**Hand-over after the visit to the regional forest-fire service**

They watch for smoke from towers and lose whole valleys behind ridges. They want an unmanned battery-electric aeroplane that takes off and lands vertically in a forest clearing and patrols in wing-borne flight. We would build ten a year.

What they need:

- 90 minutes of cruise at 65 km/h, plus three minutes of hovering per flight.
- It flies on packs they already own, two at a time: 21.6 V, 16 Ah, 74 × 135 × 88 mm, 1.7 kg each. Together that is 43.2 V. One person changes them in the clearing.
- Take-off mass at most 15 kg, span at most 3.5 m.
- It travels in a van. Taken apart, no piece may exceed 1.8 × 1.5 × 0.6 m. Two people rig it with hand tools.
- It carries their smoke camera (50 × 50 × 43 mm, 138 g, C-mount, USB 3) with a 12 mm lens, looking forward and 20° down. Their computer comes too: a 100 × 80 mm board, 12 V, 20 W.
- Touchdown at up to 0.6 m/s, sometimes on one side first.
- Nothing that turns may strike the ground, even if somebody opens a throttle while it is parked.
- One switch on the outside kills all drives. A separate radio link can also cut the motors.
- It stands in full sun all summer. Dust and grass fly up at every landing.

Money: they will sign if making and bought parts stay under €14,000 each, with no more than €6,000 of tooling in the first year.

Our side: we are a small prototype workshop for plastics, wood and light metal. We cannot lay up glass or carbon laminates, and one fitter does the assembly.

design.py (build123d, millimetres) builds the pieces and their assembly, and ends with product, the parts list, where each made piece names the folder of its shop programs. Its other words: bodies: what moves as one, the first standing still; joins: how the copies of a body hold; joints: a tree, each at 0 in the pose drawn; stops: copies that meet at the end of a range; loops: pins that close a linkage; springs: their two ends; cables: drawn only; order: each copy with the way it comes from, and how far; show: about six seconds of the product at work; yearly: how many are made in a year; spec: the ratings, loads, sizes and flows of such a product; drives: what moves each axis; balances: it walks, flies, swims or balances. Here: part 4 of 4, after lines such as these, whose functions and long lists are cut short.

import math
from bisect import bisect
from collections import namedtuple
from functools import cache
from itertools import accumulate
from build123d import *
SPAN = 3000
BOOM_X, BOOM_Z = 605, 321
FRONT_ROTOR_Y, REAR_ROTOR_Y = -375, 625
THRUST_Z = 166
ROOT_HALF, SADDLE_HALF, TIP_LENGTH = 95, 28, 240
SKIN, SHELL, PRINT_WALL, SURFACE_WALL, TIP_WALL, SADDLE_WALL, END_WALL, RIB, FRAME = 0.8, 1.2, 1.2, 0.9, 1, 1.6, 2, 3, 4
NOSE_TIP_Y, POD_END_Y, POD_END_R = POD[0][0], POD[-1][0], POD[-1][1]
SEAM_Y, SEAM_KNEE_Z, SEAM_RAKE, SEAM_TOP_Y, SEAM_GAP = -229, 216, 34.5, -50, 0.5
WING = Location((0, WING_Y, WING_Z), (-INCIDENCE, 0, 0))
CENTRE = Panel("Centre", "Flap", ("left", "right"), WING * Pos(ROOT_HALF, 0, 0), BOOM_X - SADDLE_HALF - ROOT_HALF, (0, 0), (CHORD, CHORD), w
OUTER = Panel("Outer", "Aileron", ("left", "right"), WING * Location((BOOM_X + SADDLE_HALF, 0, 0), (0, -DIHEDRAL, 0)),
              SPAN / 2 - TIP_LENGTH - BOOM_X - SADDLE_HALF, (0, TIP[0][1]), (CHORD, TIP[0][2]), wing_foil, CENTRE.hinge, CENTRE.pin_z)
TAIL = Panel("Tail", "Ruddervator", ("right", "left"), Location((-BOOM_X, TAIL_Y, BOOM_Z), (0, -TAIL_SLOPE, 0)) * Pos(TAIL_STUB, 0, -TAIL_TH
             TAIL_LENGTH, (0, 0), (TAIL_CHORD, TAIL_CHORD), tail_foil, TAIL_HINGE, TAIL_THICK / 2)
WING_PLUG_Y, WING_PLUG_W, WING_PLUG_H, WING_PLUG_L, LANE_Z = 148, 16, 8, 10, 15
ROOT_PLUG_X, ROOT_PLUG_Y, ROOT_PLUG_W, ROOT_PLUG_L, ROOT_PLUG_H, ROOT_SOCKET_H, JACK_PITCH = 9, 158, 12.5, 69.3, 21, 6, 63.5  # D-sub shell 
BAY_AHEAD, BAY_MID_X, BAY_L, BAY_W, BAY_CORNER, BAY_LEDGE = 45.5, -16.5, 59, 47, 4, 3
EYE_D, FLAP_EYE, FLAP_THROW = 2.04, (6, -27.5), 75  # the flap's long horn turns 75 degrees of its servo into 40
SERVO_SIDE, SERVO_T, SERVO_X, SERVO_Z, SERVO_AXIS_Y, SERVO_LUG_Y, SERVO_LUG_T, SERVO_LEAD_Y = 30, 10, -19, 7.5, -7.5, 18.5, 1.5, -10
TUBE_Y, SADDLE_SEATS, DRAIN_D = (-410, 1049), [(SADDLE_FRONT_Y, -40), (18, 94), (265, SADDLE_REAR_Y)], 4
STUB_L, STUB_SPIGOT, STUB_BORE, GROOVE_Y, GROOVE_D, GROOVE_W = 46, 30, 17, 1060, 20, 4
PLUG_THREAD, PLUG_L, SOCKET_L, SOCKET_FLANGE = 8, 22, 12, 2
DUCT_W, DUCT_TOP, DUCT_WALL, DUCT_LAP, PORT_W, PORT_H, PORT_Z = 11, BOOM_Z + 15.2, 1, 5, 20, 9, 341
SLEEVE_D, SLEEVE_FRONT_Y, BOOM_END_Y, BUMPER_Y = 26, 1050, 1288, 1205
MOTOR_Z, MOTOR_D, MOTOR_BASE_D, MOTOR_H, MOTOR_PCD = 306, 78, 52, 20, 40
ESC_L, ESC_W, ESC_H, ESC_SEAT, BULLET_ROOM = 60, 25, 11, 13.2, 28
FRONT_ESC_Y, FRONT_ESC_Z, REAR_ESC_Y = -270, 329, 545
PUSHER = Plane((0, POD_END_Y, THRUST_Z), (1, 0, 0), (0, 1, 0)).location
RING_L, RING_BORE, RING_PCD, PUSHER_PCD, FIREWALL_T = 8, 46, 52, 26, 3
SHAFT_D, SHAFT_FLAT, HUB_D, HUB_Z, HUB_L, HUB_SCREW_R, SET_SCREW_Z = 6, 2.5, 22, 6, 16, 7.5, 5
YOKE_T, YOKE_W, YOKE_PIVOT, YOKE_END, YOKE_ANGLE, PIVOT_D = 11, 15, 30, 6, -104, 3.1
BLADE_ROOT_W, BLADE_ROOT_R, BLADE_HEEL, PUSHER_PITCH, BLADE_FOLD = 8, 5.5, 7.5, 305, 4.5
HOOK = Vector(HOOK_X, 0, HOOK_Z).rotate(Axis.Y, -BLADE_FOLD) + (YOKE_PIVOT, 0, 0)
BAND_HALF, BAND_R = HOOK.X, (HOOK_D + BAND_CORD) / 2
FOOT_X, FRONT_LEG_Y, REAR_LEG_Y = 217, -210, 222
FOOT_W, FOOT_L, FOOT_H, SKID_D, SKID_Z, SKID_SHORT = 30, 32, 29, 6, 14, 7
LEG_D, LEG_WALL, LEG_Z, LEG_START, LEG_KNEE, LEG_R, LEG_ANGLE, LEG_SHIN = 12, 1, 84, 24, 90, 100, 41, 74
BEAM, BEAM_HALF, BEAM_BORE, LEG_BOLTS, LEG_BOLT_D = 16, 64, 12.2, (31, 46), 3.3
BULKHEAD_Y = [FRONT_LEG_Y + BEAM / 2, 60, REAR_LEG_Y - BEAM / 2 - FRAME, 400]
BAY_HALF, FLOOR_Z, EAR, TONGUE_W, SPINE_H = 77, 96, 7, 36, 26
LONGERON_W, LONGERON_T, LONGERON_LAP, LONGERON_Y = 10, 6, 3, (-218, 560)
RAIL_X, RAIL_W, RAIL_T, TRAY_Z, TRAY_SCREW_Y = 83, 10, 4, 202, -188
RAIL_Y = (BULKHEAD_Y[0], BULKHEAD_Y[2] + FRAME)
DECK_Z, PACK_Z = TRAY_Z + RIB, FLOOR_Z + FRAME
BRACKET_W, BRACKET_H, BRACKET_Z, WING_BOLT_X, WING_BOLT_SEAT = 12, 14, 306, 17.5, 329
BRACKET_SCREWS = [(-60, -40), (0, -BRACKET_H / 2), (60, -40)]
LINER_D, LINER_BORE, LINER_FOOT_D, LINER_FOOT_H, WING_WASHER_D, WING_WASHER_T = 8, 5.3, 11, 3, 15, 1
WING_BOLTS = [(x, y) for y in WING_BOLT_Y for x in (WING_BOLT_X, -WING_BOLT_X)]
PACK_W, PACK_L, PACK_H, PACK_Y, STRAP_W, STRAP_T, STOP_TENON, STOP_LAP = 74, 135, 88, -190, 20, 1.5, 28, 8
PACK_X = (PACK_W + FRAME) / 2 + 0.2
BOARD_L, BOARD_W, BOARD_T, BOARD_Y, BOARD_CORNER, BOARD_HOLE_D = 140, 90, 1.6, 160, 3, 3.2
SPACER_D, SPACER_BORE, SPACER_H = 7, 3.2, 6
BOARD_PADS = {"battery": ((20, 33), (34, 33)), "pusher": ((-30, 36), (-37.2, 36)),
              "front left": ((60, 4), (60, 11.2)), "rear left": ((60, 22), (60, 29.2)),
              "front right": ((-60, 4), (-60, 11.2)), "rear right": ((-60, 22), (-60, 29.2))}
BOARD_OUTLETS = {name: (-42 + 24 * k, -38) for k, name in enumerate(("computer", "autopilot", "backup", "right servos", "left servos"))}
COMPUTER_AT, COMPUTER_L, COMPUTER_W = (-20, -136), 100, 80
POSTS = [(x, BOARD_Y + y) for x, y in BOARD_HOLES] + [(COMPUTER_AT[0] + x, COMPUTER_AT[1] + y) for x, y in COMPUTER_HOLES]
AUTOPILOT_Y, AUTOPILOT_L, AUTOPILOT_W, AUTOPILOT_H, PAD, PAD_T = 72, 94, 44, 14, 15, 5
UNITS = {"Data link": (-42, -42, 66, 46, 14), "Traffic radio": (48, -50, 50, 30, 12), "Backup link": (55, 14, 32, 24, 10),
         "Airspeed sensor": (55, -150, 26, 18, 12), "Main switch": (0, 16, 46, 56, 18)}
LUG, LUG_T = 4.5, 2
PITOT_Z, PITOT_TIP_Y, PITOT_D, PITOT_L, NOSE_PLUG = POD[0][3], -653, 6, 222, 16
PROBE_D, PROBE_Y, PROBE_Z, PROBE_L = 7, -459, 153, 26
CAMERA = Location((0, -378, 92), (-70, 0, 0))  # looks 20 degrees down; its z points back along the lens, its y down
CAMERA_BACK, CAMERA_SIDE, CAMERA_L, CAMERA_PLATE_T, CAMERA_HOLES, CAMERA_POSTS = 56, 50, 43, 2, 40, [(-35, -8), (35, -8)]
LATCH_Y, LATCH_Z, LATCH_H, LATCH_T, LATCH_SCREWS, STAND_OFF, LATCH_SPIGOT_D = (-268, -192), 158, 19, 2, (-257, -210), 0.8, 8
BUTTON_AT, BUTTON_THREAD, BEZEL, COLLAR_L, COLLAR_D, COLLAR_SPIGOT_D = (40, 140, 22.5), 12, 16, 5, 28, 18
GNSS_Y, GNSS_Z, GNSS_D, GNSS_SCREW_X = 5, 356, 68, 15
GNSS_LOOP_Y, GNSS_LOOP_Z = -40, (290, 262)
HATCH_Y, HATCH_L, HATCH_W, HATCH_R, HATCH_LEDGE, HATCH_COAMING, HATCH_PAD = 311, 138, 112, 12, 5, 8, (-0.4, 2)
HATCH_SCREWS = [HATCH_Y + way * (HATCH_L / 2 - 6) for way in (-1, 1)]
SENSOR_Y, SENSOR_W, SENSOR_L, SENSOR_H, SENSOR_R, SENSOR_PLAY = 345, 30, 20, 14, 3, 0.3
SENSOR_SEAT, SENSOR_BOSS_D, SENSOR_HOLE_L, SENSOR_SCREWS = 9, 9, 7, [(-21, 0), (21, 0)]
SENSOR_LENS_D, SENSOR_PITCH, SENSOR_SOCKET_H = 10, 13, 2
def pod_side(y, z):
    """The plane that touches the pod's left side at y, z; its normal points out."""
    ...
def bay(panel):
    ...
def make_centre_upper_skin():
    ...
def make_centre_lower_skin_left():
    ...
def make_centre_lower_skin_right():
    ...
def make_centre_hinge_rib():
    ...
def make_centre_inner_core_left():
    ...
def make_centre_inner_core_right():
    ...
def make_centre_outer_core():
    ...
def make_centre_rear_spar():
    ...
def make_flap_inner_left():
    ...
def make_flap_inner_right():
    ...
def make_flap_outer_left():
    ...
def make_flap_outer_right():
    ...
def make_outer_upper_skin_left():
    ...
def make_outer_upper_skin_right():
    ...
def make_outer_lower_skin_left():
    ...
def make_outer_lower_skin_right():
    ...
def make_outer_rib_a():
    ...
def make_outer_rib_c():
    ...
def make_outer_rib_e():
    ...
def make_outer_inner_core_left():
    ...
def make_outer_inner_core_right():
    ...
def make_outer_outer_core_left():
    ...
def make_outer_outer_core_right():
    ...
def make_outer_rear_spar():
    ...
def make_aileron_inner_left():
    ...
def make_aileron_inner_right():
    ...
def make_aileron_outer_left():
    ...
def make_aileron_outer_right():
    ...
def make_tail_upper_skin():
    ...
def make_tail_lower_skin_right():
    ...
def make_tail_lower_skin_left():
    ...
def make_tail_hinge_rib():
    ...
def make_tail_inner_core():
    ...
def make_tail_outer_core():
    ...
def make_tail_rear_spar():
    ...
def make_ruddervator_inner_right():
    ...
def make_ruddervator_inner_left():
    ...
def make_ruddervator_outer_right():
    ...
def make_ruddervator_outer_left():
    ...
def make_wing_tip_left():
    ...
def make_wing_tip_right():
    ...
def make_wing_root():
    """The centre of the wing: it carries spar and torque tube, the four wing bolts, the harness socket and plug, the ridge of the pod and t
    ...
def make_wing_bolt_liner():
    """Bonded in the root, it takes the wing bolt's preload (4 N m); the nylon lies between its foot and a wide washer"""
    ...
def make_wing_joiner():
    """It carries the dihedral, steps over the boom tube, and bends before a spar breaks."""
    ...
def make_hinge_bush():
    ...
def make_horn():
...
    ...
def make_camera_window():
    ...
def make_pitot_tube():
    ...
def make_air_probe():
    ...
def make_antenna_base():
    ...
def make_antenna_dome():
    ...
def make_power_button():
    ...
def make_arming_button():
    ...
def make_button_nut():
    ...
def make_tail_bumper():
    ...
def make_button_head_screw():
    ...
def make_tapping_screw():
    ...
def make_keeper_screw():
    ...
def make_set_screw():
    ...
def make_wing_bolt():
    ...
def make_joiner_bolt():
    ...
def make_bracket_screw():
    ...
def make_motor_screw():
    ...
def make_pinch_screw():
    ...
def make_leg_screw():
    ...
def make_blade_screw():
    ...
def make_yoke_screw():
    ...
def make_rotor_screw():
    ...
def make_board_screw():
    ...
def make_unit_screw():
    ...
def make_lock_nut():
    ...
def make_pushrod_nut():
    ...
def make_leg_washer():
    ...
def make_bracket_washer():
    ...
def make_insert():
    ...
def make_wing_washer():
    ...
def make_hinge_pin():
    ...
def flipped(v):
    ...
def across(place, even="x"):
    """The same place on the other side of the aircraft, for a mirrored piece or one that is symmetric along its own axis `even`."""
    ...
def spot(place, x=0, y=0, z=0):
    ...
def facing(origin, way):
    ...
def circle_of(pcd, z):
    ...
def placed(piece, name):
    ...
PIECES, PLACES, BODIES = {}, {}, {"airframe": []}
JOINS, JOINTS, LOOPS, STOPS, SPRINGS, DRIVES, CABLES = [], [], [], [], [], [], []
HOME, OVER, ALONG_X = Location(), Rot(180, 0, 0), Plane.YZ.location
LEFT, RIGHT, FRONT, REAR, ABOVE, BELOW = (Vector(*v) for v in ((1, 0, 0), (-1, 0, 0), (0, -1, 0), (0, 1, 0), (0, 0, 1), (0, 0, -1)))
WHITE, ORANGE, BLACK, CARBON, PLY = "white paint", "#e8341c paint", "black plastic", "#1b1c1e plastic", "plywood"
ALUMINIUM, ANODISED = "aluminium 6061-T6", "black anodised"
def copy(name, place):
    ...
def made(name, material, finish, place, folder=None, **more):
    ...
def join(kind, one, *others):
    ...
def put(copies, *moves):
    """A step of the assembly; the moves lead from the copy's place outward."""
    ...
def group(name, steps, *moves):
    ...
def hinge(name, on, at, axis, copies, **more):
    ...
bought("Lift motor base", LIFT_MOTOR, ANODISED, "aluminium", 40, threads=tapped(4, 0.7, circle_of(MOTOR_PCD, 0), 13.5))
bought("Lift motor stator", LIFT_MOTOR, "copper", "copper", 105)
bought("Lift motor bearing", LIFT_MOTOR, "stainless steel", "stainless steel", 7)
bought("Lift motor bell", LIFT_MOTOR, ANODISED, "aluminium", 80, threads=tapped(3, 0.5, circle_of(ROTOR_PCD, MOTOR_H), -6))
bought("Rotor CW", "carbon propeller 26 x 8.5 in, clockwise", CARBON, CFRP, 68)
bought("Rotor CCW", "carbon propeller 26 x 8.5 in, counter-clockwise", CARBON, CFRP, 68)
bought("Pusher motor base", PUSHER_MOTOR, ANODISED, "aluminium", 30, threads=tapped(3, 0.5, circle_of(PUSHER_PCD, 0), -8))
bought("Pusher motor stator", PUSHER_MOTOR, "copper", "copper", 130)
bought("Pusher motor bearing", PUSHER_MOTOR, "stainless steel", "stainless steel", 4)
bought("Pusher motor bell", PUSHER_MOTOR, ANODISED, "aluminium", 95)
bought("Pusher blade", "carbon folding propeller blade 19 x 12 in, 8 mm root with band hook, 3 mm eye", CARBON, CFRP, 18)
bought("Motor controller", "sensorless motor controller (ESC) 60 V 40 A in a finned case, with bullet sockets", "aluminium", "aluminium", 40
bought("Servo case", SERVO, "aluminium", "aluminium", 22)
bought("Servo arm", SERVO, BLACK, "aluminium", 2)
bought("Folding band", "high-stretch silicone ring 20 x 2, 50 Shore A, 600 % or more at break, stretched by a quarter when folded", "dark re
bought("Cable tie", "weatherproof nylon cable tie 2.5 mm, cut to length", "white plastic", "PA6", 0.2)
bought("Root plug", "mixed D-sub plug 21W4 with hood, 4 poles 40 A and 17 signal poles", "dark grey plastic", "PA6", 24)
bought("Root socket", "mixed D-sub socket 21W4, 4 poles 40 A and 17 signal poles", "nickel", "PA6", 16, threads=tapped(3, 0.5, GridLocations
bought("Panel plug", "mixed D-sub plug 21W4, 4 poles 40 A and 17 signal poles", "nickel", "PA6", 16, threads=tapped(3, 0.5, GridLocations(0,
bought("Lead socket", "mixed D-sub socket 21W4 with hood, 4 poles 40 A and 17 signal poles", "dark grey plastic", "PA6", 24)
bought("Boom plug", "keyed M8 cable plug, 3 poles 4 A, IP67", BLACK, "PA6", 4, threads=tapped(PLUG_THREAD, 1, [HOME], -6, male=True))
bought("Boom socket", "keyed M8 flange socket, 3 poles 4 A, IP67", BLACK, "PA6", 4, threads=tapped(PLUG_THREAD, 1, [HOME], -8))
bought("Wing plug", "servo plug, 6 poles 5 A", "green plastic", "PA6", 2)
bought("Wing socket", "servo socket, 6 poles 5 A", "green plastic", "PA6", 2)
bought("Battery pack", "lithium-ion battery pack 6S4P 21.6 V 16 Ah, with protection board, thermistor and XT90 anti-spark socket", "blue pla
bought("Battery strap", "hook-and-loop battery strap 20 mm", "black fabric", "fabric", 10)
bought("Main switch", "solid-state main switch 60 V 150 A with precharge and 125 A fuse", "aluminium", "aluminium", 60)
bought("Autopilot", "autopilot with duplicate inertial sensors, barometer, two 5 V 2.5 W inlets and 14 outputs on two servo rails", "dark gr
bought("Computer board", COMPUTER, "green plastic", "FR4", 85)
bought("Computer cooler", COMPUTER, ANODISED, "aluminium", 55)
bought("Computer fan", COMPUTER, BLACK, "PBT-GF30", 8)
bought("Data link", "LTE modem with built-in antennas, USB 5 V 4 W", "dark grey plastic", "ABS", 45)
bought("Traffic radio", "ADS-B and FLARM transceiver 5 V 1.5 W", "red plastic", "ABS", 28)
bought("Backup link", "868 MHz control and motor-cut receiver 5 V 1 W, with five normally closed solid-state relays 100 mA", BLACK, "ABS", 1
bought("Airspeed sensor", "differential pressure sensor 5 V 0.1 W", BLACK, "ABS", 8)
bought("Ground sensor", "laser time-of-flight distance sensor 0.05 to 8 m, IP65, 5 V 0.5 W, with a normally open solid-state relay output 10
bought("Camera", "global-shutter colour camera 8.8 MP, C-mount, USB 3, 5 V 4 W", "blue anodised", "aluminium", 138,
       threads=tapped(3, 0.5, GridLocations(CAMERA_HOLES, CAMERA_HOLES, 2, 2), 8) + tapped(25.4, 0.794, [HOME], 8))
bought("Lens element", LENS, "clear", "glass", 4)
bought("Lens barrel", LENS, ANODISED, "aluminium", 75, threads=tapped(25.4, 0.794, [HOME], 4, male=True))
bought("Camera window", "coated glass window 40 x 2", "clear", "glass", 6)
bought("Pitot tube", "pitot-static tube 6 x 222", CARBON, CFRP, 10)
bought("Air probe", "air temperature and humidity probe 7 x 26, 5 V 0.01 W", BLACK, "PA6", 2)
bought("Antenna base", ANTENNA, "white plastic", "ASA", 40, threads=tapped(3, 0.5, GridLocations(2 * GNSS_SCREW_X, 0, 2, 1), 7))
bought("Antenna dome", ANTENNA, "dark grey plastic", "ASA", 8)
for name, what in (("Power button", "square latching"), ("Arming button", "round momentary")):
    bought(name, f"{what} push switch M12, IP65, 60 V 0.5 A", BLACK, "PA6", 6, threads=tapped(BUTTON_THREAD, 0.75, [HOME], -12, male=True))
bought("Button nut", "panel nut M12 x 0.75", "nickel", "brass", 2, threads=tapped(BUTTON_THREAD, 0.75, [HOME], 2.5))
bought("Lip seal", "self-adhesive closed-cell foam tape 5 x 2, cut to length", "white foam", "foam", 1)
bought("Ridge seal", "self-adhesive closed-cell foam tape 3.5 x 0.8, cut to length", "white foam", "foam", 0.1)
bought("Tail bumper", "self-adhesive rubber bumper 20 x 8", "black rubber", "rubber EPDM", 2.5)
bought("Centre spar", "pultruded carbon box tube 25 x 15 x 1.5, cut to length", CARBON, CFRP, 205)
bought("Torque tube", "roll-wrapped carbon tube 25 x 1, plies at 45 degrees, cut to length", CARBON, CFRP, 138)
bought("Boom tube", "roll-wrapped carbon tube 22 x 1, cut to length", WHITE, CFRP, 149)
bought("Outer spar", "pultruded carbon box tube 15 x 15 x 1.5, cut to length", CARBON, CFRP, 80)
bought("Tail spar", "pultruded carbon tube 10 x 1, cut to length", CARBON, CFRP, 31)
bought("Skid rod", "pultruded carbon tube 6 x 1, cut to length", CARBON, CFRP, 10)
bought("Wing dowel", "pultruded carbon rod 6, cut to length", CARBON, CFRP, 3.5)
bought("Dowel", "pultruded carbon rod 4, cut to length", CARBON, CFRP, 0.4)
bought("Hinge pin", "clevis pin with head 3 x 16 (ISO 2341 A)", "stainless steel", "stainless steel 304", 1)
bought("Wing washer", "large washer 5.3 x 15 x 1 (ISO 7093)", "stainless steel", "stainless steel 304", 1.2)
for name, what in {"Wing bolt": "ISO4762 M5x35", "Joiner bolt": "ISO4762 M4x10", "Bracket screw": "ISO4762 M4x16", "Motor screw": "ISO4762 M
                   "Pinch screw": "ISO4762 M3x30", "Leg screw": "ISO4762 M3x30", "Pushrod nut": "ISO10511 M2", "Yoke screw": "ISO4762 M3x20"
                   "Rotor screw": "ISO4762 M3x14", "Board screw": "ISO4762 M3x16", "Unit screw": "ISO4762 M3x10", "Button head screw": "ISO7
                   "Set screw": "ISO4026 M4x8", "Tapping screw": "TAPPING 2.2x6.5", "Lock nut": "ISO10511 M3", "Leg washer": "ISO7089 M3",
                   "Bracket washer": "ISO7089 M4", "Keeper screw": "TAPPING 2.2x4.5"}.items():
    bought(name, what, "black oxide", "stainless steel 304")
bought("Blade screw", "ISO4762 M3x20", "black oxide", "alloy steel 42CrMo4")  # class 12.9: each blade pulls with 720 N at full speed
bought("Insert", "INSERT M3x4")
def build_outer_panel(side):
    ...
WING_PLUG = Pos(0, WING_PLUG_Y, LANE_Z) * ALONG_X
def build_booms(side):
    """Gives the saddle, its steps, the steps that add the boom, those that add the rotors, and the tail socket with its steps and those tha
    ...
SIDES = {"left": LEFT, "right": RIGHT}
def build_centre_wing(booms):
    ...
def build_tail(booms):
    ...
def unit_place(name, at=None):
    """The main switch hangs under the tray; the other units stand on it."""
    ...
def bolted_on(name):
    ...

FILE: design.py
def build_equipment_tray():
    tray, top = made("Equipment tray", PLY, PLY, Pos(0, 0, TRAY_Z)), DECK_Z + SPACER_H
    spacers = [made("Board spacer", "PA6", "white plastic", Pos(*at, DECK_Z)) for at in POSTS]
    board = made("Power board", "FR4", "green", Pos(0, BOARD_Y, top))
    computer = [copy(f"Computer {part}", Pos(*COMPUTER_AT, top + z)) for part, z in (("board", 0), ("cooler", 8), ("fan", 26))]
    screws = [copy("Board screw", Pos(*at, top + BOARD_T)) for at in POSTS]
    nuts = [copy("Lock nut", Pos(*at, TRAY_Z) * OVER) for at in POSTS]
    pads = [made("Damping pad", "foam", "dark grey foam", Pos(x, AUTOPILOT_Y + y, DECK_Z)) for x in (-37, 37) for y in (-13, 13)]
    autopilot = copy("Autopilot", Pos(0, AUTOPILOT_Y, DECK_Z + PAD_T))
    esc = copy("Motor controller", Pos(0, PUSHER_ESC_Y, DECK_Z))
    join("glue", tray, esc, *pads)
    join("glue", autopilot, *pads)
    return [put(tray), put(spacers, ABOVE * 20), put(board, ABOVE * 40), put(computer, ABOVE * 60), put(screws, ABOVE * 60), put(nuts, BELOW * 20),
            put(pads, ABOVE * 60), put(autopilot, ABOVE * 60), put(esc, ABOVE * 60), *(step for name in UNITS for step in bolted_on(name))]


def build_pusher():
    """Gives the steps that mount the motor on the tail ring, and those that add the propeller."""
    turning = PUSHER * Rot(0, 0, YOKE_ANGLE)
    arm_way, pin_way, yoke_z = Plane(turning).x_dir, Plane(turning).y_dir, HUB_Z + HUB_L
    firewall = made("Firewall", ALUMINIUM, "dark red anodised", PUSHER)
    base, bell = copy("Pusher motor base", PUSHER), copy("Pusher motor bell", turning)
    inside = [copy("Pusher motor stator", PUSHER * Pos(0, 0, -30)), *(copy("Pusher motor bearing", PUSHER * Pos(0, 0, z)) for z in PUSHER_BEARINGS)]
    motor_screws, ring_screws = ([copy("Button head screw", PUSHER * place) for place in circle_of(pcd, FIREWALL_T)] for pcd in (PUSHER_PCD, RING_PCD))
    tie = copy("Cable tie", belly(TIE_Y).offset(TIE_H / 2).location)
    join("tie", tie, "Pod lower shell-1")
    hub = made("Pusher hub", ALUMINIUM, "aluminium", turning * Pos(0, 0, HUB_Z))
    set_screw = copy("Set screw", turning * facing((0, SHAFT_FLAT + 8, HUB_Z + SET_SCREW_Z), REAR))
    yoke = made("Pusher yoke", ALUMINIUM, ANODISED, turning * Pos(0, 0, yoke_z))
    yoke_screws = [copy("Yoke screw", turning * Pos(x, 0, yoke_z + YOKE_T)) for x in (HUB_SCREW_R, -HUB_SCREW_R)]
    pivots = [copy("Blade screw", turning * facing((x, YOKE_W / 2, yoke_z + YOKE_T / 2), REAR)) for x in (YOKE_PIVOT, -YOKE_PIVOT)]
    nuts = [copy("Lock nut", turning * facing((x, -YOKE_W / 2, yoke_z + YOKE_T / 2), FRONT)) for x in (YOKE_PIVOT, -YOKE_PIVOT)]
    band_place = turning * Location((0, 0, yoke_z + YOKE_T / 2 + HOOK.Z), (90, 0, 0))
    band = copy("Folding band", band_place)
    SPRINGS.append({"copy": band, "from": ["upper blade", list(spot(band_place, BAND_HALF))], "to": ["lower blade", list(spot(band_place, -BAND_HALF))]})
    hinge("pusher", "airframe", PUSHER.position, FRONT, [bell, hub, set_screw, yoke, band, *yoke_screws, *pivots, *nuts])
    DRIVES.append({"joint": "pusher", "by": [base, bell], "rated": 0.8, "peak": 1.4, "speed": 33000, "brake": False})
    blades = []
    for title, turn in (("upper blade", 0), ("lower blade", 180)):
        place = turning * Rot(0, 0, turn) * Location((YOKE_PIVOT, 0, yoke_z + YOKE_T / 2), (0, -BLADE_FOLD, 0))
        blades.append(copy("Pusher blade", place))
        # Spread, the blades reach below the skids, so the ground sensor lets the pusher run in flight only; when it stops, the band draws them shut.
        hinge(title, "pusher", place.position, Plane(place).y_dir, [blades[-1]], range=[0, 90 + BLADE_FOLD], lifted=True)
        STOPS.extend({"joint": title, "at": at, "between": [blades[-1], yoke]} for at in (0, 90 + BLADE_FOLD))
    return ([*group("pusher motor", [put(firewall), put([base, bell, *inside], FRONT * 60), put(motor_screws, REAR * 60)], REAR * 90), put(ring_screws, REAR * 60),
             {"put": [tie], "in_place": "tied"}],
            [put(hub, REAR * 60), put(set_screw, pin_way * 40),
             *group("pusher propeller", [put(yoke), put(blades[0], arm_way * 60), put(blades[1], arm_way * -60), put(pivots, pin_way * 50), put(nuts, pin_way * -40)], REAR * 40),
             put(yoke_screws, REAR * 22, pin_way * 70), {"put": [band], "in_place": "threaded"}])  # the band is stretched over both blades' hooks


def build_landing_gear():
    """Gives the two beams, and the steps that add legs and skids."""
    beams, steps = [made("Leg beam", ALUMINIUM, "aluminium", Pos(0, y, LEG_Z)) for y in (FRONT_LEG_Y, REAR_LEG_Y)], []
    for side, outward in SIDES.items():
        turn = Rot(0, 0, 0 if side == "left" else 180)
        legs = [made("Leg", "alloy steel 42CrMo4", "black paint", Pos(0, y, LEG_Z) * turn) for y in (FRONT_LEG_Y, REAR_LEG_Y)]
        feet = [made(f"Foot {kind}", "PA12", ORANGE, Pos(outward.X * FOOT_X, y, 0) * turn) for kind, y in zip("AB" if side == "left" else "BA", (FRONT_LEG_Y, REAR_LEG_Y))]
        skid = copy("Skid rod", facing((outward.X * FOOT_X, FRONT_LEG_Y + SKID_SHORT, SKID_Z), REAR))
        for one, leg in zip(feet, legs):
            join("glue", one, leg, skid)
        shin = -SHIN_WAY if side == "left" else flipped(-SHIN_WAY)
        steps += group(f"{side} skid", [put(feet[0]), put(skid, REAR * 30), put(feet[1], REAR * 30), put(legs, shin * 50)], outward * 140)
    for y, way in ((FRONT_LEG_Y, FRONT), (REAR_LEG_Y, REAR)):
        holes = [facing((side * x, y, LEG_Z), way) for x in LEG_BOLTS for side in (1, -1)]
        steps += [put([copy("Leg screw", hole * Pos(0, 0, BEAM / 2)) for hole in holes], way * 32, ABOVE * 260),
                  put([copy("Leg washer", hole * OVER * Pos(0, 0, BEAM / 2 + FRAME)) for hole in holes], way * -22, ABOVE * 260),
                  put([copy("Lock nut", hole * OVER * Pos(0, 0, BEAM / 2 + FRAME + 0.5)) for hole in holes], way * -22, ABOVE * 260)]
    return beams, steps


def build_ground_sensor(hatch):
    face, inward = belly(SENSOR_Y).location, belly(SENSOR_Y).z_dir
    inserts = [copy("Insert", face * Pos(*at, SENSOR_SEAT)) for at in SENSOR_SCREWS]
    screws = [copy("Button head screw", face * Pos(*at, SENSOR_SEAT + LUG_T)) for at in SENSOR_SCREWS]
    join("press", hatch, *inserts)
    return [put(inserts, inward * 30), put(copy("Ground sensor", face), inward * 30), put(screws, inward * 30)]


def build_pod(pusher_steps):
    lower, upper = made("Pod lower shell", "ASA", WHITE, HOME), made("Pod upper shell", "ASA", WHITE, HOME)
    bulkheads = [made(f"{name} bulkhead", PLY, PLY, Pos(0, y + FRAME, 0) * Plane.XZ.location) for name, y in zip(("Nose", "Front wing", "Rear wing", "Tail"), BULKHEAD_Y)]
    longerons = [made("Longeron", PLY, PLY, Location((0, 0, THRUST_Z), (0, turn, 0)) * Pos(0, 0, -LONGERON_T / 2)) for turn in (0, 180)]
    rails = [made("Tray rail", ALUMINIUM, "aluminium", Pos(x, RAIL_Y[0], TRAY_Z - RAIL_T / 2)) for x in (RAIL_X, -RAIL_X)]
    brackets = [made("Wing bracket", ALUMINIUM, "aluminium", Pos(0, y, BRACKET_Z) * Plane.XZ.location) for y in BULKHEAD_Y[1:3]]
    holes = [facing((x, y + FRAME, BRACKET_Z + z), REAR) for y in BULKHEAD_Y[1:3] for x, z in BRACKET_SCREWS]
    washers, screws = [copy("Bracket washer", hole) for hole in holes], [copy("Bracket screw", hole * Pos(0, 0, 0.8)) for hole in holes]
    tail_ring = made("Tail ring", ALUMINIUM, "aluminium", PUSHER)
    inlet, hatch_frame, hatch = made("Air inlet", "PA12", "white plastic", HOME), made("Hatch frame", "PA12", "white plastic", HOME), made("Hatch", "PA12", WHITE, HOME)
    hatch_screws, hatch_inserts = ([(copy(name, belly(y).offset(z).location * OVER), belly(y).z_dir * -30) for y in HATCH_SCREWS] for name, z in zip(("Button head screw", "Insert"), HATCH_PAD))
    vent_filter = made("Vent filter", "foam", "dark grey foam", Pos(0, INLET_END_Y + PAD_T, INLET_TOP_Z + END_WALL) * Plane.XZ.location)
    floor = made("Battery tray", PLY, PLY, Pos(0, 0, FLOOR_Z))
    stop = made("Battery stop", PLY, PLY, Pos(0, PACK_Y + PACK_L / 2 + FRAME, PACK_Z) * Plane.XZ.location)
    spine = made("Battery spine", PLY, PLY, Pos(-FRAME / 2, 0, PACK_Z) * ALONG_X)
    beams, gear_steps = build_landing_gear()
    for piece in (*longerons, lower, upper):
        join("glue", piece, *bulkheads)
    for piece in (lower, upper):
        join("glue", piece, *longerons, tail_ring)
    for rail in rails:
        join("glue", rail, *bulkheads[:3])
    for bracket, wall in zip(brackets, bulkheads[1:3]):
        join("glue", bracket, wall)
    join("glue", floor, stop, spine, *bulkheads[:2])
    join("glue", lower, inlet, hatch_frame)
    join("glue", vent_filter, inlet)
    join("press", hatch_frame, *(insert for insert, _ in hatch_inserts))
    frame = [put(bulkheads[1]), put(rails, FRONT * 320), put(bulkheads[0], FRONT * 30), put(bulkheads[2], REAR * 30), put(longerons[0], LEFT * 120),
             put(bulkheads[3], RIGHT * 250), put(longerons[1], RIGHT * 120), put(brackets, ABOVE * 50), put(washers, ABOVE * 50), put(screws, REAR * 25, ABOVE * 50),
             put(beams, BELOW * 50)]
    lower_steps = [put(lower), put(inlet, ABOVE * 120), put(vent_filter, ABOVE * 120), put(hatch_frame, ABOVE * 120), *(put(*step) for step in hatch_inserts)]
    for place in both_sides(pod_side(LATCH_SCREWS[1], LATCH_Z).location * Pos(0, 0, STAND_OFF)):
        boss, insert = made("Latch nut", "PA12", "white plastic", place), copy("Insert", place)
        join("glue", boss, lower)
        join("press", insert, boss)
        lower_steps += [put(boss, Plane(place).z_dir * -20, ABOVE * 40), put(insert, Plane(place).z_dir * 30)]
    tray_screws = [copy("Button head screw", Pos(x, TRAY_SCREW_Y, DECK_Z)) for x in (RAIL_X, -RAIL_X)]
    return [*lower_steps, *group("pod frame", frame, ABOVE * 130), put(tail_ring, ABOVE * 80), *gear_steps,
            *group("battery tray", [put(floor), put(stop, ABOVE * 30), put(spine, ABOVE * 40)], FRONT * 330),
            put(upper, ABOVE * 180), *pusher_steps,
            *group("equipment tray", build_equipment_tray(), FRONT * 540), put(tray_screws, ABOVE * 140),
            *group("hatch", [put(hatch), *build_ground_sensor(hatch)], BELOW * 45), *(put(*step) for step in hatch_screws)]


def both_sides(place):
    return [place, across(place)]


def build_battery():
    packs = [copy("Battery pack", Pos(x, PACK_Y, PACK_Z + PACK_H / 2)) for x in (PACK_X, -PACK_X)]
    straps = [copy("Battery strap", Pos(x, PACK_Y, FLOOR_Z + (FRAME + PACK_H) / 2)) for x in (PACK_X, -PACK_X)]
    for strap, pack in zip(straps, packs):
        join("tie", strap, pack, "Battery tray-1")
    return [*(put(pack, FRONT * 260) for pack in packs), {"put": straps, "in_place": "tied"}]

def build_nose():
    back = Plane(CAMERA).z_dir
    nose = made("Nose", "PA12", ORANGE, NOSE_NEST.inverse())
    holder = made("Pitot holder", ALUMINIUM, ANODISED, facing((0, NOSE_TIP_Y, PITOT_Z), REAR))
    pitot, probe = copy("Pitot tube", facing((0, PITOT_TIP_Y, PITOT_Z), REAR)), copy("Air probe", facing((0, PROBE_Y, PROBE_Z), REAR))
    hood, window = made("Lens hood", ALUMINIUM, ANODISED, CAMERA * OVER), copy("Camera window", CAMERA * Pos(0, 0, 1))
    plate = made("Camera plate", ALUMINIUM, "aluminium", CAMERA * Pos(0, 0, CAMERA_BACK - CAMERA_PLATE_T))
    camera, lens = (copy(name, CAMERA * Pos(0, 0, CAMERA_BACK)) for name in ("Camera", "Lens barrel"))
    glass = [copy("Lens element", CAMERA * Pos(0, 0, CAMERA_BACK - z)) for z in LENS_SEATS]
    screws = [copy("Button head screw", CAMERA * Pos(0, 0, CAMERA_BACK - CAMERA_PLATE_T) * hole * OVER) for hole in GridLocations(CAMERA_HOLES, CAMERA_HOLES, 2, 2)]
    inserts = [copy("Insert", CAMERA * Pos(*at, CAMERA_BACK - CAMERA_PLATE_T)) for at in CAMERA_POSTS]
    post_screws = [copy("Button head screw", CAMERA * Pos(*at, CAMERA_BACK)) for at in CAMERA_POSTS]
    seals = [copy(name, HOME) for name in ("Lip seal", "Ridge seal")]
    join("glue", nose, holder, probe, hood, *seals)
    join("glue", pitot, holder)
    join("glue", window, hood)
    join("press", nose, *inserts)
    steps = [put(nose), *({"put": [seal], "in_place": "wound"} for seal in seals),
             put(holder, FRONT * 40), put(pitot, FRONT * 60), put(probe, FRONT * 240), put(hood, back * -140), put(window, back * -140), put(inserts, back * 320),
             *group("camera", [put(camera), put(plate, back * -20), put(screws, back * -20), put([lens, *glass], back * -30)], back * 360), put(post_screws, back * 320)]
    latches = []
    for k, (side, outward) in enumerate(SIDES.items()):
        seats = [both_sides(pod_side(y, LATCH_Z).location * Pos(0, 0, STAND_OFF))[k] for y in LATCH_SCREWS]
        insert = copy("Insert", seats[0])
        join("press", insert, nose)
        steps.append(put(insert, Plane(seats[0]).z_dir * 30))
        latches += [put(made(f"Latch tab {side}", "PA12", "black paint", both_sides(LATCH.location)[k]), outward * 30),
                    *(put(copy("Button head screw", seat * Pos(0, 0, LATCH_T)), Plane(seat).z_dir * 30) for seat in seats)]
    return group("nose", steps, FRONT * 220) + latches


BOOMS = {side: build_booms(side) for side in SIDES}
PUSHER_STEPS, PROPELLER_STEPS = build_pusher()
ORDER = [*build_pod(PUSHER_STEPS),
         *group("centre wing", build_centre_wing(BOOMS), ABOVE * 60),
         *(put([copy(name, Pos(*at, WING_BOLT_SEAT + z)) for at in WING_BOLTS], ABOVE * 90) for name, z in (("Wing washer", 0), ("Wing bolt", WING_WASHER_T))),
         *(step for boom in BOOMS.values() for step in boom.steps),
         *group("tail", build_tail(BOOMS), REAR * 90), *(step for boom in BOOMS.values() for step in boom.clamp_steps),
         *(step for side in SIDES for step in build_outer_panel(side)),
         *build_battery(), *build_nose(), *PROPELLER_STEPS, *(step for boom in BOOMS.values() for step in boom.rotor_steps)]


# 43 V, 30 A in hover, 110 A peak: two 6S packs in series -> main switch with fuse -> power board (8 mm2) -> five motor controllers (2.5 mm2 each, 23 A peak)
#   -> three phase leads to each motor. The motors have no encoders or brakes: the controllers commutate and brake them.
# 12 V 3 A: power board -> computer, which feeds camera, data link and air probe.
# 5 V 3 A, twice: power board -> the autopilot's two inlets, the first with the current and voltage signals; the autopilot feeds antenna, airspeed sensor and traffic radio, the board also the backup link.
# 6 V 3 A, twice: power board -> the autopilot's two servo rails -> three servos each (1 A at stall), by three-core leads; a two-core lead takes the throttle to each controller.
# Stop: the power button opens the main switch and cuts all drives; the arming button acts through the autopilot; the backup link opens all five throttle leads itself.
# Ground interlock: the pusher's only throttle path is autopilot -> backup link -> the ground sensor's normally open relay -> controller. The link's lead also brings the sensor 5 V, 0.1 A.
#   A lead from the controller's throttle socket to a spare autopilot output, set as an input, shows whether the relay is stuck closed.
#   A diode in this lead passes signals only toward the autopilot; without it, an output set wrongly would drive the pusher past both relays.
#   The relay closes above 3.5 m and opens below 3 m; it is open, too, when the sensor is covered, unpowered or unplugged. Both leads lie in loops, so the hatch can be lowered and unplugged.
# The wing's leads are plugged to board and autopilot before the tray goes in, and end in a root plug on the left and a lead socket on the right; these and the nose's leads lie in loops,
#   so that wing or nose can be drawn off by a hand's width and unplugged. The antenna's lead has a loop and a plug of its own under the root.
# The pusher's leads are tied down on the webs of the air outlet, clear of the turning bell; then their bullets are plugged through the belly hatch.
# Each tail servo's lead enters its boom at the open front end, and leaves by a sealed plug on a slack lead in the tail socket.
PLUS, MINUS, SIGNAL, PHASES = "red rubber", "black rubber", "grey rubber", ("dark red rubber", "black rubber", "orange rubber")
MAIN_D, POWER_D, PHASE_D, CORE_D, SIGNAL_D, BEND = 5.5, 3, 2.5, 1.1, 2, 3.6


def cable(d, finish, *corners, mirrored=False):
    """Straight runs from corner to corner, with bends of BEND diameters' radius."""
    corners = [flipped(Vector(c)) if mirrored else Vector(c) for c in corners]
    ways = [(b - a).normalized() for a, b in zip(corners, corners[1:])]
    through = [(corners[0], ways[0])]
    for corner, before, after in zip(corners[1:], ways, ways[1:]):
        reach = max(BEND * d * math.tan(math.radians(before.get_angle(after)) / 2), d)
        through += [(corner - before * reach, before), (corner + after * reach, after)]
    through.append((corners[-1], ways[-1]))
    CABLES.append({"d": d, "finish": finish, "through": [["airframe", [round(v, 2) for v in at], [round(v, 3) for v in way]] for at, way in through]})


def servo_lead(mirrored, *corners):
    """Minus, plus and signal, side by side."""
    for k, finish in enumerate((MINUS, PLUS, SIGNAL)):
        aside = Vector(0.8, 0.8, 0.8) * (k - 1)
        way = [corner + aside for corner in corners]
        for end, neighbour in ((0, 1), (-1, -2)):
            way[end] -= aside.project_to_line(corners[end] - corners[neighbour])
        cable(CORE_D, finish, *way, mirrored=mirrored)


BOARD_TOP, AUTOPILOT_TOP, COMPUTER_TOP = DECK_Z + SPACER_H + BOARD_T, DECK_Z + PAD_T + AUTOPILOT_H, DECK_Z + SPACER_H + 12


def board_pad(at):
    return Vector(at[0], BOARD_Y + at[1], BOARD_TOP)


def unit_socket(name):
    return spot(unit_place(name), z=UNITS[name][4])


def link_outlet(k):
    """Behind one of the five relays with which the backup link breaks the throttles."""
    return unit_socket("Backup link") + (2.6 * (k - 2), 2, 0)


def autopilot_socket(x, y):
    return Vector(x, AUTOPILOT_Y + y, AUTOPILOT_TOP)


def computer_socket(column, row):
    return Vector(COMPUTER_AT[0] + 19 * (column - 1.5), COMPUTER_AT[1] + 32.5 * row, COMPUTER_TOP)


def raised(point, z):
    return Vector(point.X, point.Y, z)


def patch(a, b, z, d=SIGNAL_D, finish=SIGNAL):
    cable(d, finish, a, raised(a, z), raised(b, z), b)


def wire_wing(side):
    mirrored = side == "right"
    run = lambda *args: cable(*args, mirrored=mirrored)
    boom = lambda x, y, z: Vector(BOOM_X + x, y, BOOM_Z + z)
    low, high = LANE_Z - 2.5, LANE_Z + 2.5
    to_plug = lambda y: [spot(WING, x, y, z) for x, z in ((60, -64), (60, -40), (ROOT_PLUG_X, -40), (ROOT_PLUG_X, -ROOT_SOCKET_H - ROOT_PLUG_H))]
    lane = lambda pole, y, z, end: [spot(WING, *at) for at in ((ROOT_PLUG_X, pole, 1), (ROOT_PLUG_X, pole, z), (ROOT_HALF - 15, y, z), (end, y, z))]
    output = lambda k: [at := autopilot_socket(4 + 4 * k, 17), raised(at, 254)]

    def throttle(end):
        """From the backup link, which stands on the left, through the front wing bulkhead on the wing's own side."""
        at = link_outlet(end if mirrored else 4 - end)
        way = [at, raised(at, 244), Vector(-44 if mirrored else 44, 60, 244)]
        return [flipped(v) for v in way] if mirrored else way
    feed = lambda end, k, y: [at := board_pad(BOARD_PADS[f"{end} left"][k]), raised(at, 240), spot(WING, 14, y, -64)]
    # forward under spar and torque tube, then up through the port into the fairing
    forward = lambda x, z, across: [boom(x, 100, z), boom(x, 10, z), boom(x + 2, -18, z + 22), boom(across, -55, PORT_Z - BOOM_Z), boom(across, -172, PORT_Z - BOOM_Z)]
    # each motor controller takes plus, throttle and minus
    for k, (d, finish, x, z) in enumerate(((POWER_D, PLUS, -18.3, -5.5), (SIGNAL_D, SIGNAL, -15, -3.5), (POWER_D, MINUS, -14.7, -7.5))):
        beside, front, rear = 3.1 * (k - 1), 138 + 3.5 * k, 167 - 3.5 * k
        run(d, finish, *(throttle(0) if k == 1 else feed("front", k // 2, front)), *to_plug(front))
        run(d, finish, *lane(front, front + 2, low, BOOM_X + x), *forward(x, z, beside + 3), boom(18, FRONT_ESC_Y + ESC_L, 8 - beside), boom(18, FRONT_ESC_Y + ESC_L / 2, 8 - beside))
        run(d, finish, *(throttle(1) if k == 1 else feed("rear", k // 2, rear)), *to_plug(rear))
        run(d, finish, *lane(rear, rear - 10.5, high, BOOM_X + beside), boom(beside, 200, 13), boom(beside, REAR_ESC_Y - 70, 13), boom(beside, REAR_ESC_Y - 45, 17.5), boom(beside, REAR_ESC_Y - ESC_L / 2, 17.5))
    under = MOTOR_Z - BOOM_Z - 1.9
    rim = lambda dy: math.sqrt((MOTOR_BASE_D / 2) ** 2 - dy ** 2)
    for k, finish in enumerate(PHASES):
        step, y = 3 * (k - 1), FRONT_ROTOR_Y + 3 * (k - 1)
        run(PHASE_D, finish, boom(18, FRONT_ESC_Y - ESC_L / 2, 8 - step), boom(18, y + 50, 8 - step), boom(2, y + 35, 21), boom(2, y + 32, 43), boom(29, y + 26, 38), boom(31, y + 17, under), boom(rim(17 + step), y + 17, under))
        y = REAR_ROTOR_Y + step
        run(PHASE_D, finish, boom(-step, REAR_ESC_Y + ESC_L / 2, 18), boom(-step, y - 37, 18), boom(6, y - 29, 30), boom(31, y - 24, 28), boom(31, y - 17, under), boom(rim(17 - step), y - 17, under))
    servo = lambda panel, back: spot(panel.place * bay(panel), SERVO_X - SERVO_SIDE / 2 - back, SERVO_LEAD_Y, SERVO_Z + 2 * (panel is not TAIL))
    tail, aileron, flap = 133, 154, 182
    for k, pole in ((0, tail), (2, aileron), (4, flap)):
        servo_lead(mirrored, *output(k), *to_plug(pole))
    servo_lead(mirrored, *lane(flap, CENTRE.hinge - BAY_AHEAD + SERVO_LEAD_Y, low, ROOT_HALF + 20), servo(CENTRE, 20), servo(CENTRE, 0))
    servo_lead(mirrored, *lane(aileron, WING_PLUG_Y - 3, high, BOOM_X + 8), spot(OUTER.place * WING_PLUG, z=-WING_PLUG_L))
    servo_lead(mirrored, spot(OUTER.place * WING_PLUG, z=WING_PLUG_L), spot(OUTER.place * WING_PLUG, z=WING_PLUG_L + 5), servo(OUTER, 10), servo(OUTER, 0))
    # the left tip's power button leads to the main switch, the right tip's arming button to the autopilot
    pole, button_x, button_y = 149.5, OUTER.length + BUTTON_AT[0] - BUTTON_THREAD / 2, BUTTON_AT[1]
    switch, arming = unit_socket("Main switch"), autopilot_socket(40, -2)
    inside = [arming, raised(arming, 250)] if mirrored else [switch, raised(switch, switch.Z - 14), Vector(8, -50, switch.Z - 14), Vector(8, -50, 246)]
    run(SIGNAL_D, SIGNAL, *inside, *to_plug(pole))
    run(SIGNAL_D, SIGNAL, *lane(pole, button_y, high, BOOM_X + 8), spot(OUTER.place * WING_PLUG, -5, z=-WING_PLUG_L))
    run(SIGNAL_D, SIGNAL, spot(OUTER.place * WING_PLUG, -5, z=WING_PLUG_L), spot(OUTER.place, 2 * WING_PLUG_L, WING_PLUG_Y - 5, LANE_Z),
        spot(OUTER.place, 60, button_y, 10), spot(OUTER.place, button_x, button_y, 10))
    socket, lane_y = TUBE_Y[1] + STUB_L + SOCKET_FLANGE, servo(TAIL, 0).Y
    servo_lead(mirrored, *lane(tail, tail + 2, low, BOOM_X - 18.5), *forward(-18.5, -1.7, -6), boom(-6, FRONT_ROTOR_Y + 15, 17.5), boom(0, FRONT_ROTOR_Y - 15, 17.5),
               boom(0, TUBE_Y[0] - 10, 17.5), boom(0, TUBE_Y[0] - 10, 0), boom(0, socket - SOCKET_L, 0))
    servo_lead(mirrored, boom(0, socket + PLUG_L, 0), boom(0, socket + PLUG_L + 8, 0), boom(5, BUMPER_Y, -3), boom(-5, BUMPER_Y, 3), boom(-5, lane_y, 3), flipped(servo(TAIL, 0)))


def wire_pod():
    pole = lambda side, x, aft=0: Vector(side * (PACK_X + x) + PACK_SOCKET_X, PACK_Y + PACK_SOCKET_Y + PACK_SOCKET_L / 2 + aft, PACK_Z + PACK_H + PACK_SOCKET_H / 2)
    x, y, length, _, high = UNITS["Main switch"]
    level = TRAY_Z - 2 * high / 3
    cable(MAIN_D, MINUS, pole(1, -5.5), pole(1, -5.5, 22), pole(-1, -5.5, 22), pole(-1, -5.5))
    for side, finish, pad in zip((-1, 1), (PLUS, MINUS), BOARD_PADS["battery"]):
        under = board_pad(pad) - (0, 0, BOARD_T)
        cable(MAIN_D, finish, pole(side, 5.5), pole(side, 5.5, PACK_L), (side * 16, y - length, level), (side * 16, y - length / 2, level))
        cable(MAIN_D, finish, (side * 16, y + length / 2, level), (side * 16, 90, level), raised(under, level), under)
    esc = lambda k, z, y: Vector(3.5 * (k - 1), y, z)
    front, rear, leads = PUSHER_ESC_Y - ESC_L / 2, PUSHER_ESC_Y + ESC_L / 2, DECK_Z + 4
    tied = [spot(belly(TIE_Y).location, 0, way * TIE_RUN, TIE_H - PHASE_D / 2) for way in (-1, 1)]
    for k, (finish, start) in enumerate(((MINUS, board_pad(BOARD_PADS["pusher"][1])), (PLUS, board_pad(BOARD_PADS["pusher"][0])))):
        cable(POWER_D, finish, start, raised(start, 248 - 6 * k), esc(k, 248 - 6 * k, front - 13), esc(k, leads, front - 13), esc(k, leads, front))
    for k, finish in enumerate(PHASES):
        cable(PHASE_D, finish, esc(k, leads, rear), esc(k, leads, rear + 18), esc(k, PHASE_HOLE_Z, BULKHEAD_Y[3] - 12),
              *(esc(k, at.Z, at.Y) for at in tied), esc(k, THRUST_Z - 17.7, POD_END_Y - 8))
    # the pusher's throttle, by way of the ground sensor
    to_sensor = lambda x, top, way: [(x, PUSHER_ESC_Y, top), (x, PUSHER_ESC_Y, 105), (x, HATCH_Y, 105), (x, HATCH_Y, 135),
                                     *(spot(belly(SENSOR_Y).location, way * SENSOR_PITCH / 2, 0, SENSOR_H + z) for z in (40, SENSOR_SOCKET_H))]
    start, end, beside = link_outlet(2), autopilot_socket(24, 17), ESC_W / 2 + 9
    cable(SIGNAL_D, SIGNAL, start, raised(start, 236), *to_sensor(28, 236, 1))
    # by this lead the autopilot reads the throttle behind the relay
    cable(SIGNAL_D, SIGNAL, esc(3, leads, front), esc(3, leads, front - 8), esc(3, 242, front - 8), raised(end, 242), end)
    cable(SIGNAL_D, SIGNAL, esc(2, leads, front), esc(2, leads, front - 13), (beside, front - 13, leads), *to_sensor(beside, leads, -1))
    patch(board_pad(BOARD_OUTLETS["computer"]), computer_socket(0, 1), 246, POWER_D, PLUS)
    for name, x, z in (("autopilot", -36, 240), ("backup", -28, 246), ("right servos", 35, 240), ("left servos", 42, 240)):
        patch(board_pad(BOARD_OUTLETS[name]), autopilot_socket(x, 12), z, POWER_D, PLUS)
    patch(autopilot_socket(-24, -14), computer_socket(3, 1), 238)
    patch(unit_socket("Data link"), computer_socket(1, 1), 238, POWER_D)
    link = unit_socket("Backup link") - (0, 1.5, 0)
    patch(link, autopilot_socket(38, -14), 238, POWER_D)
    patch(board_pad(BOARD_OUTLETS["backup"]) + (4, 0, 0), link - (5, 0, 0), 244, finish=PLUS)
    for name, x, z in (("Traffic radio", 30, 240), ("Airspeed sensor", 22, 245)):
        patch(unit_socket(name), autopilot_socket(x, -14), z)
    end = autopilot_socket(-32, -14)
    cable(POWER_D, MINUS, (0, GNSS_Y, GNSS_Z), (0, GNSS_Y, GNSS_LOOP_Z[0]), *((0, GNSS_LOOP_Y, z) for z in GNSS_LOOP_Z), raised(end, 250), end)
    end, (start, bend) = computer_socket(2, -1), (spot(CAMERA, -10, -15, CAMERA_BACK + CAMERA_L + z) for z in (0, 14))
    slack = lambda x: [(x, y, z) for y, z in ((-345, 168), (bend.Y, 168), (bend.Y, 198), (-360, 198), (-360, 230))]
    cable(4, MINUS, start, bend, *slack(bend.X)[2:], (end.X, SEAM_Y, 245), raised(end, 245), end)
    end = computer_socket(0, -1)
    cable(SIGNAL_D, SIGNAL, (0, PROBE_Y + PROBE_L, PROBE_Z), (0, PROBE_Y + 50, PROBE_Z), *slack(0), (end.X, SEAM_Y - 30, 236), raised(end, 236), end)
    # the pitot's two hoses
    x, y, length, _, high = UNITS["Airspeed sensor"]
    for way in (-1, 1):
        cable(POWER_D, "white silicone", (1.5 * way, PITOT_TIP_Y + PITOT_L, PITOT_Z), (2 * way, PITOT_TIP_Y + PITOT_L + 30, PITOT_Z), *slack(10 + 2 * way),
              (x + 6.5 * way, SEAM_Y - 20, DECK_Z + high / 2), (x + 6.5 * way, y - length / 2, DECK_Z + high / 2))


for side in SIDES:
    wire_wing(side)
wire_pod()


def flight(rotors, pusher, spread, flaps, roll, pitch):
    pose = {f"{end} {side} rotor": 360 * rotors for end in ("front", "rear") for side in SIDES} | {"pusher": 360 * pusher}
    pose |= {f"{blade} blade": (90 + BLADE_FOLD) * spread for blade in ("upper", "lower")}
    for side, way in SIDES.items():
        pose |= {f"{side} flap servo": flaps, f"{side} aileron servo": roll * way.X, f"{side} ruddervator servo": pitch}
    return pose


product = {
    "name": "Lift-plus-cruise forest-fire patrol drone",
    "yearly": 10,
    "pieces": PIECES,
    "bodies": BODIES,
    "joins": JOINS,
    "joints": JOINTS,
    "loops": LOOPS,
    "stops": STOPS,
    "springs": SPRINGS,
    "drives": DRIVES,
    "balances": True,  # it flies; unpowered, it stands on its skids
    "cables": CABLES,
    "order": ORDER,
    "show": [{"move": flight(3, 0, 0, 0, 0, 0), "seconds": 1.2, "steady": True},
             {"move": flight(6, 2, 1, FLAP_THROW / 2, 0, 0), "seconds": 1.2, "steady": True},
             {"move": flight(6, 5, 1, 0, 20, -25), "seconds": 1, "steady": True},
             {"move": flight(6, 8, 1, 0, -20, 25), "seconds": 1, "steady": True},
             {"move": flight(9, 10, 1, FLAP_THROW, 0, 0), "seconds": 1.2, "steady": True},
             {"move": flight(11, 11, 0, 0, 0, 0), "seconds": 1, "steady": True}],
    # Watts and hours are those of cruise; the loads are a rotor's full thrust and a servo's stall torque.
    "spec": {"size": [SPAN, None, None], "grams": 12000, "volts": 43.2, "watts": 380, "run_hours": 1.5,
             "loads": [{"on": "Lift motor base-1", "newtons": 62, "way": list(ABOVE)}, {"joint": "left flap servo", "newton_metres": 0.75}]},
}

if __name__ == "__main__":
    assembly = Compound(children=[
        *placed(make_boom_saddle_left(), "Boom saddle left"),  # Boom saddle left
        *placed(make_boom_fairing_left(), "Boom fairing left"),  # Boom fairing left
        *placed(make_rear_nacelle(), "Rear nacelle"),  # Rear nacelle
        *placed(make_tail_socket_left(), "Tail socket left"),  # Tail socket left
        *placed(make_boom_tube(), "Boom tube"),  # Boom tube
        *placed(make_boom_stub(), "Boom stub"),  # Boom stub
        *placed(make_cable_cover(), "Cable cover"),  # Cable cover
        *placed(make_wing_socket(), "Wing socket"),  # Wing socket
        *placed(make_motor_controller(), "Motor controller"),  # Motor controller
        *placed(make_tail_bumper(), "Tail bumper"),  # Tail bumper
        *placed(make_boom_plug(), "Boom plug"),  # Boom plug
        *placed(make_boom_socket(), "Boom socket"),  # Boom socket
        *placed(make_insert(), "Insert"),  # Insert
        *placed(make_pinch_screw(), "Pinch screw"),  # Pinch screw
        *placed(make_motor_clamp(), "Motor clamp"),  # Motor clamp
        *placed(make_motor_screw(), "Motor screw"),  # Motor screw
        *placed(make_lift_motor_base(), "Lift motor base"),  # Lift motor base
        *placed(make_lift_motor_stator(), "Lift motor stator"),  # Lift motor stator
        *placed(make_lift_motor_bell(), "Lift motor bell"),  # Lift motor bell
        *placed(make_lift_motor_bearing(), "Lift motor bearing"),  # Lift motor bearing
        *placed(make_rotor_cw(), "Rotor CW"),  # Rotor CW
        *placed(make_rotor_plate(), "Rotor plate"),  # Rotor plate
        *placed(make_rotor_screw(), "Rotor screw"),  # Rotor screw
        *placed(make_rotor_ccw(), "Rotor CCW"),  # Rotor CCW
        *placed(make_boom_saddle_right(), "Boom saddle right"),  # Boom saddle right
        *placed(make_boom_fairing_right(), "Boom fairing right"),  # Boom fairing right
        *placed(make_tail_socket_right(), "Tail socket right"),  # Tail socket right
        *placed(make_firewall(), "Firewall"),  # Firewall
        *placed(make_pusher_motor_base(), "Pusher motor base"),  # Pusher motor base
        *placed(make_pusher_motor_bell(), "Pusher motor bell"),  # Pusher motor bell
        *placed(make_pusher_motor_stator(), "Pusher motor stator"),  # Pusher motor stator
        *placed(make_pusher_motor_bearing(), "Pusher motor bearing"),  # Pusher motor bearing
        *placed(make_cable_tie(), "Cable tie"),  # Cable tie
        *placed(make_button_head_screw(), "Button head screw"),  # Button head screw
        *placed(make_pusher_hub(), "Pusher hub"),  # Pusher hub
        *placed(make_set_screw(), "Set screw"),  # Set screw
        *placed(make_pusher_yoke(), "Pusher yoke"),  # Pusher yoke
        *placed(make_yoke_screw(), "Yoke screw"),  # Yoke screw
        *placed(make_blade_screw(), "Blade screw"),  # Blade screw
        *placed(make_lock_nut(), "Lock nut"),  # Lock nut
        *placed(make_folding_band(), "Folding band"),  # Folding band
        *placed(make_pusher_blade(), "Pusher blade"),  # Pusher blade
        *placed(make_pod_lower_shell(), "Pod lower shell"),  # Pod lower shell
        *placed(make_pod_upper_shell(), "Pod upper shell"),  # Pod upper shell
        *placed(make_nose_bulkhead(), "Nose bulkhead"),  # Nose bulkhead
        *placed(make_front_wing_bulkhead(), "Front wing bulkhead"),  # Front wing bulkhead
        *placed(make_rear_wing_bulkhead(), "Rear wing bulkhead"),  # Rear wing bulkhead
        *placed(make_tail_bulkhead(), "Tail bulkhead"),  # Tail bulkhead
        *placed(make_longeron(), "Longeron"),  # Longeron
        *placed(make_tray_rail(), "Tray rail"),  # Tray rail
        *placed(make_wing_bracket(), "Wing bracket"),  # Wing bracket
        *placed(make_bracket_washer(), "Bracket washer"),  # Bracket washer
        *placed(make_bracket_screw(), "Bracket screw"),  # Bracket screw
        *placed(make_tail_ring(), "Tail ring"),  # Tail ring
        *placed(make_air_inlet(), "Air inlet"),  # Air inlet
        *placed(make_vent_filter(), "Vent filter"),  # Vent filter
        *placed(make_hatch_frame(), "Hatch frame"),  # Hatch frame
        *placed(make_hatch(), "Hatch"),  # Hatch
        *placed(make_ground_sensor(), "Ground sensor"),  # Ground sensor
        *placed(make_battery_tray(), "Battery tray"),  # Battery tray
        *placed(make_battery_stop(), "Battery stop"),  # Battery stop

        *placed(make_battery_spine(), "Battery spine"),  # Battery spine
        *placed(make_leg_beam(), "Leg beam"),  # Leg beam
        *placed(make_leg(), "Leg"),  # Leg
        *placed(make_foot_a(), "Foot A"),  # Foot A
        *placed(make_foot_b(), "Foot B"),  # Foot B
        *placed(make_skid_rod(), "Skid rod"),  # Skid rod
        *placed(make_leg_screw(), "Leg screw"),  # Leg screw
        *placed(make_leg_washer(), "Leg washer"),  # Leg washer
        *placed(make_latch_nut(), "Latch nut"),  # Latch nut
        *placed(make_button_collar(), "Button collar"),  # Button collar
        *placed(make_power_button(), "Power button"),  # Power button
        *placed(make_button_nut(), "Button nut"),  # Button nut
        *placed(make_arming_button(), "Arming button"),  # Arming button
        *placed(make_equipment_tray(), "Equipment tray"),  # Equipment tray
        *placed(make_board_spacer(), "Board spacer"),  # Board spacer
        *placed(make_power_board(), "Power board"),  # Power board
        *placed(make_computer_board(), "Computer board"),  # Computer board
        *placed(make_computer_cooler(), "Computer cooler"),  # Computer cooler
        *placed(make_computer_fan(), "Computer fan"),  # Computer fan
        *placed(make_board_screw(), "Board screw"),  # Board screw
        *placed(make_damping_pad(), "Damping pad"),  # Damping pad
        *placed(make_autopilot(), "Autopilot"),  # Autopilot
        *placed(make_data_link(), "Data link"),  # Data link
        *placed(make_unit_screw(), "Unit screw"),  # Unit screw
        *placed(make_traffic_radio(), "Traffic radio"),  # Traffic radio
        *placed(make_backup_link(), "Backup link"),  # Backup link
        *placed(make_airspeed_sensor(), "Airspeed sensor"),  # Airspeed sensor
        *placed(make_main_switch(), "Main switch"),  # Main switch
        *placed(make_wing_root(), "Wing root"),  # Wing root
        *placed(make_centre_spar(), "Centre spar"),  # Centre spar
        *placed(make_torque_tube(), "Torque tube"),  # Torque tube
        *placed(make_wing_bolt_liner(), "Wing bolt liner"),  # Wing bolt liner
        *placed(make_root_socket(), "Root socket"),  # Root socket
        *placed(make_root_plug(), "Root plug"),  # Root plug
        *placed(make_panel_plug(), "Panel plug"),  # Panel plug
        *placed(make_lead_socket(), "Lead socket"),  # Lead socket
        *placed(make_antenna_base(), "Antenna base"),  # Antenna base
        *placed(make_antenna_dome(), "Antenna dome"),  # Antenna dome
        *placed(make_seat_gasket(), "Seat gasket"),  # Seat gasket
        *placed(make_centre_lower_skin_left(), "Centre lower skin left"),  # Centre lower skin left
        *placed(make_centre_upper_skin(), "Centre upper skin"),  # Centre upper skin
        *placed(make_centre_rear_spar(), "Centre rear spar"),  # Centre rear spar
        *placed(make_centre_hinge_rib(), "Centre hinge rib"),  # Centre hinge rib
        *placed(make_centre_inner_core_left(), "Centre inner core left"),  # Centre inner core left
        *placed(make_centre_inner_core_right(), "Centre inner core right"),  # Centre inner core right
        *placed(make_centre_outer_core(), "Centre outer core"),  # Centre outer core
        *placed(make_hinge_bush(), "Hinge bush"),  # Hinge bush
        *placed(make_hinge_pin(), "Hinge pin"),  # Hinge pin
        *placed(make_keeper_screw(), "Keeper screw"),  # Keeper screw
        *placed(make_flap_inner_left(), "Flap inner left"),  # Flap inner left
        *placed(make_flap_outer_left(), "Flap outer left"),  # Flap outer left
        *placed(make_dowel(), "Dowel"),  # Dowel
        *placed(make_horn(), "Horn"),  # Horn
        *placed(make_flap_horn(), "Flap horn"),  # Flap horn
        *placed(make_servo_frame(), "Servo frame"),  # Servo frame
        *placed(make_servo_case(), "Servo case"),  # Servo case
        *placed(make_servo_arm(), "Servo arm"),  # Servo arm
        *placed(make_servo_cover(), "Servo cover"),  # Servo cover
        *placed(make_tapping_screw(), "Tapping screw"),  # Tapping screw
        *placed(make_pushrod(), "Pushrod"),  # Pushrod
        *placed(make_pushrod_nut(), "Pushrod nut"),  # Pushrod nut
        *placed(make_centre_lower_skin_right(), "Centre lower skin right"),  # Centre lower skin right
        *placed(make_flap_inner_right(), "Flap inner right"),  # Flap inner right
        *placed(make_flap_outer_right(), "Flap outer right"),  # Flap outer right
        *placed(make_wing_washer(), "Wing washer"),  # Wing washer
        *placed(make_wing_bolt(), "Wing bolt"),  # Wing bolt
        *placed(make_apex_connector(), "Apex connector"),  # Apex connector
        *placed(make_tail_lower_skin_left(), "Tail lower skin left"),  # Tail lower skin left
        *placed(make_tail_upper_skin(), "Tail upper skin"),  # Tail upper skin
        *placed(make_tail_rear_spar(), "Tail rear spar"),  # Tail rear spar
        *placed(make_tail_hinge_rib(), "Tail hinge rib"),  # Tail hinge rib
        *placed(make_tail_inner_core(), "Tail inner core"),  # Tail inner core
        *placed(make_tail_outer_core(), "Tail outer core"),  # Tail outer core
        *placed(make_ruddervator_inner_left(), "Ruddervator inner left"),  # Ruddervator inner left
        *placed(make_ruddervator_outer_left(), "Ruddervator outer left"),  # Ruddervator outer left
        *placed(make_servo_cover(), "Tail servo cover"),  # Tail servo cover
        *placed(make_tail_spar(), "Tail spar"),  # Tail spar
        *placed(make_tail_lower_skin_right(), "Tail lower skin right"),  # Tail lower skin right
        *placed(make_ruddervator_inner_right(), "Ruddervator inner right"),  # Ruddervator inner right
        *placed(make_ruddervator_outer_right(), "Ruddervator outer right"),  # Ruddervator outer right
        *placed(make_outer_lower_skin_left(), "Outer lower skin left"),  # Outer lower skin left
        *placed(make_outer_upper_skin_left(), "Outer upper skin left"),  # Outer upper skin left
        *placed(make_outer_rear_spar(), "Outer rear spar"),  # Outer rear spar
        *placed(make_outer_rib_a(), "Outer rib A"),  # Outer rib A
        *placed(make_outer_rib_c(), "Outer rib C"),  # Outer rib C
        *placed(make_outer_rib_e(), "Outer rib E"),  # Outer rib E
        *placed(make_outer_inner_core_left(), "Outer inner core left"),  # Outer inner core left
        *placed(make_outer_outer_core_left(), "Outer outer core left"),  # Outer outer core left
        *placed(make_outer_inner_core_right(), "Outer inner core right"),  # Outer inner core right
        *placed(make_outer_outer_core_right(), "Outer outer core right"),  # Outer outer core right
        *placed(make_aileron_inner_left(), "Aileron inner left"),  # Aileron inner left
        *placed(make_aileron_outer_left(), "Aileron outer left"),  # Aileron outer left
        *placed(make_outer_spar(), "Outer spar"),  # Outer spar
        *placed(make_wing_tip_left(), "Wing tip left"),  # Wing tip left
        *placed(make_wing_joiner(), "Wing joiner"),  # Wing joiner
        *placed(make_wing_dowel(), "Wing dowel"),  # Wing dowel
        *placed(make_wing_plug(), "Wing plug"),  # Wing plug
        *placed(make_joiner_bolt(), "Joiner bolt"),  # Joiner bolt
        *placed(make_outer_lower_skin_right(), "Outer lower skin right"),  # Outer lower skin right
        *placed(make_outer_upper_skin_right(), "Outer upper skin right"),  # Outer upper skin right
        *placed(make_aileron_inner_right(), "Aileron inner right"),  # Aileron inner right
        *placed(make_aileron_outer_right(), "Aileron outer right"),  # Aileron outer right
        *placed(make_wing_tip_right(), "Wing tip right"),  # Wing tip right
        *placed(make_battery_pack(), "Battery pack"),  # Battery pack
        *placed(make_battery_strap(), "Battery strap"),  # Battery strap
        *placed(make_nose(), "Nose"),  # Nose
        *placed(make_pitot_holder(), "Pitot holder"),  # Pitot holder
        *placed(make_pitot_tube(), "Pitot tube"),  # Pitot tube
        *placed(make_air_probe(), "Air probe"),  # Air probe
        *placed(make_lens_hood(), "Lens hood"),  # Lens hood
        *placed(make_camera_window(), "Camera window"),  # Camera window
        *placed(make_camera_plate(), "Camera plate"),  # Camera plate
        *placed(make_camera(), "Camera"),  # Camera
        *placed(make_lens_barrel(), "Lens barrel"),  # Lens barrel
        *placed(make_lens_element(), "Lens element"),  # Lens element
        *placed(make_lip_seal(), "Lip seal"),  # Lip seal
        *placed(make_ridge_seal(), "Ridge seal"),  # Ridge seal
        *placed(make_latch_tab_left(), "Latch tab left"),  # Latch tab left
        *placed(make_latch_tab_right(), "Latch tab right"),  # Latch tab right
    ])
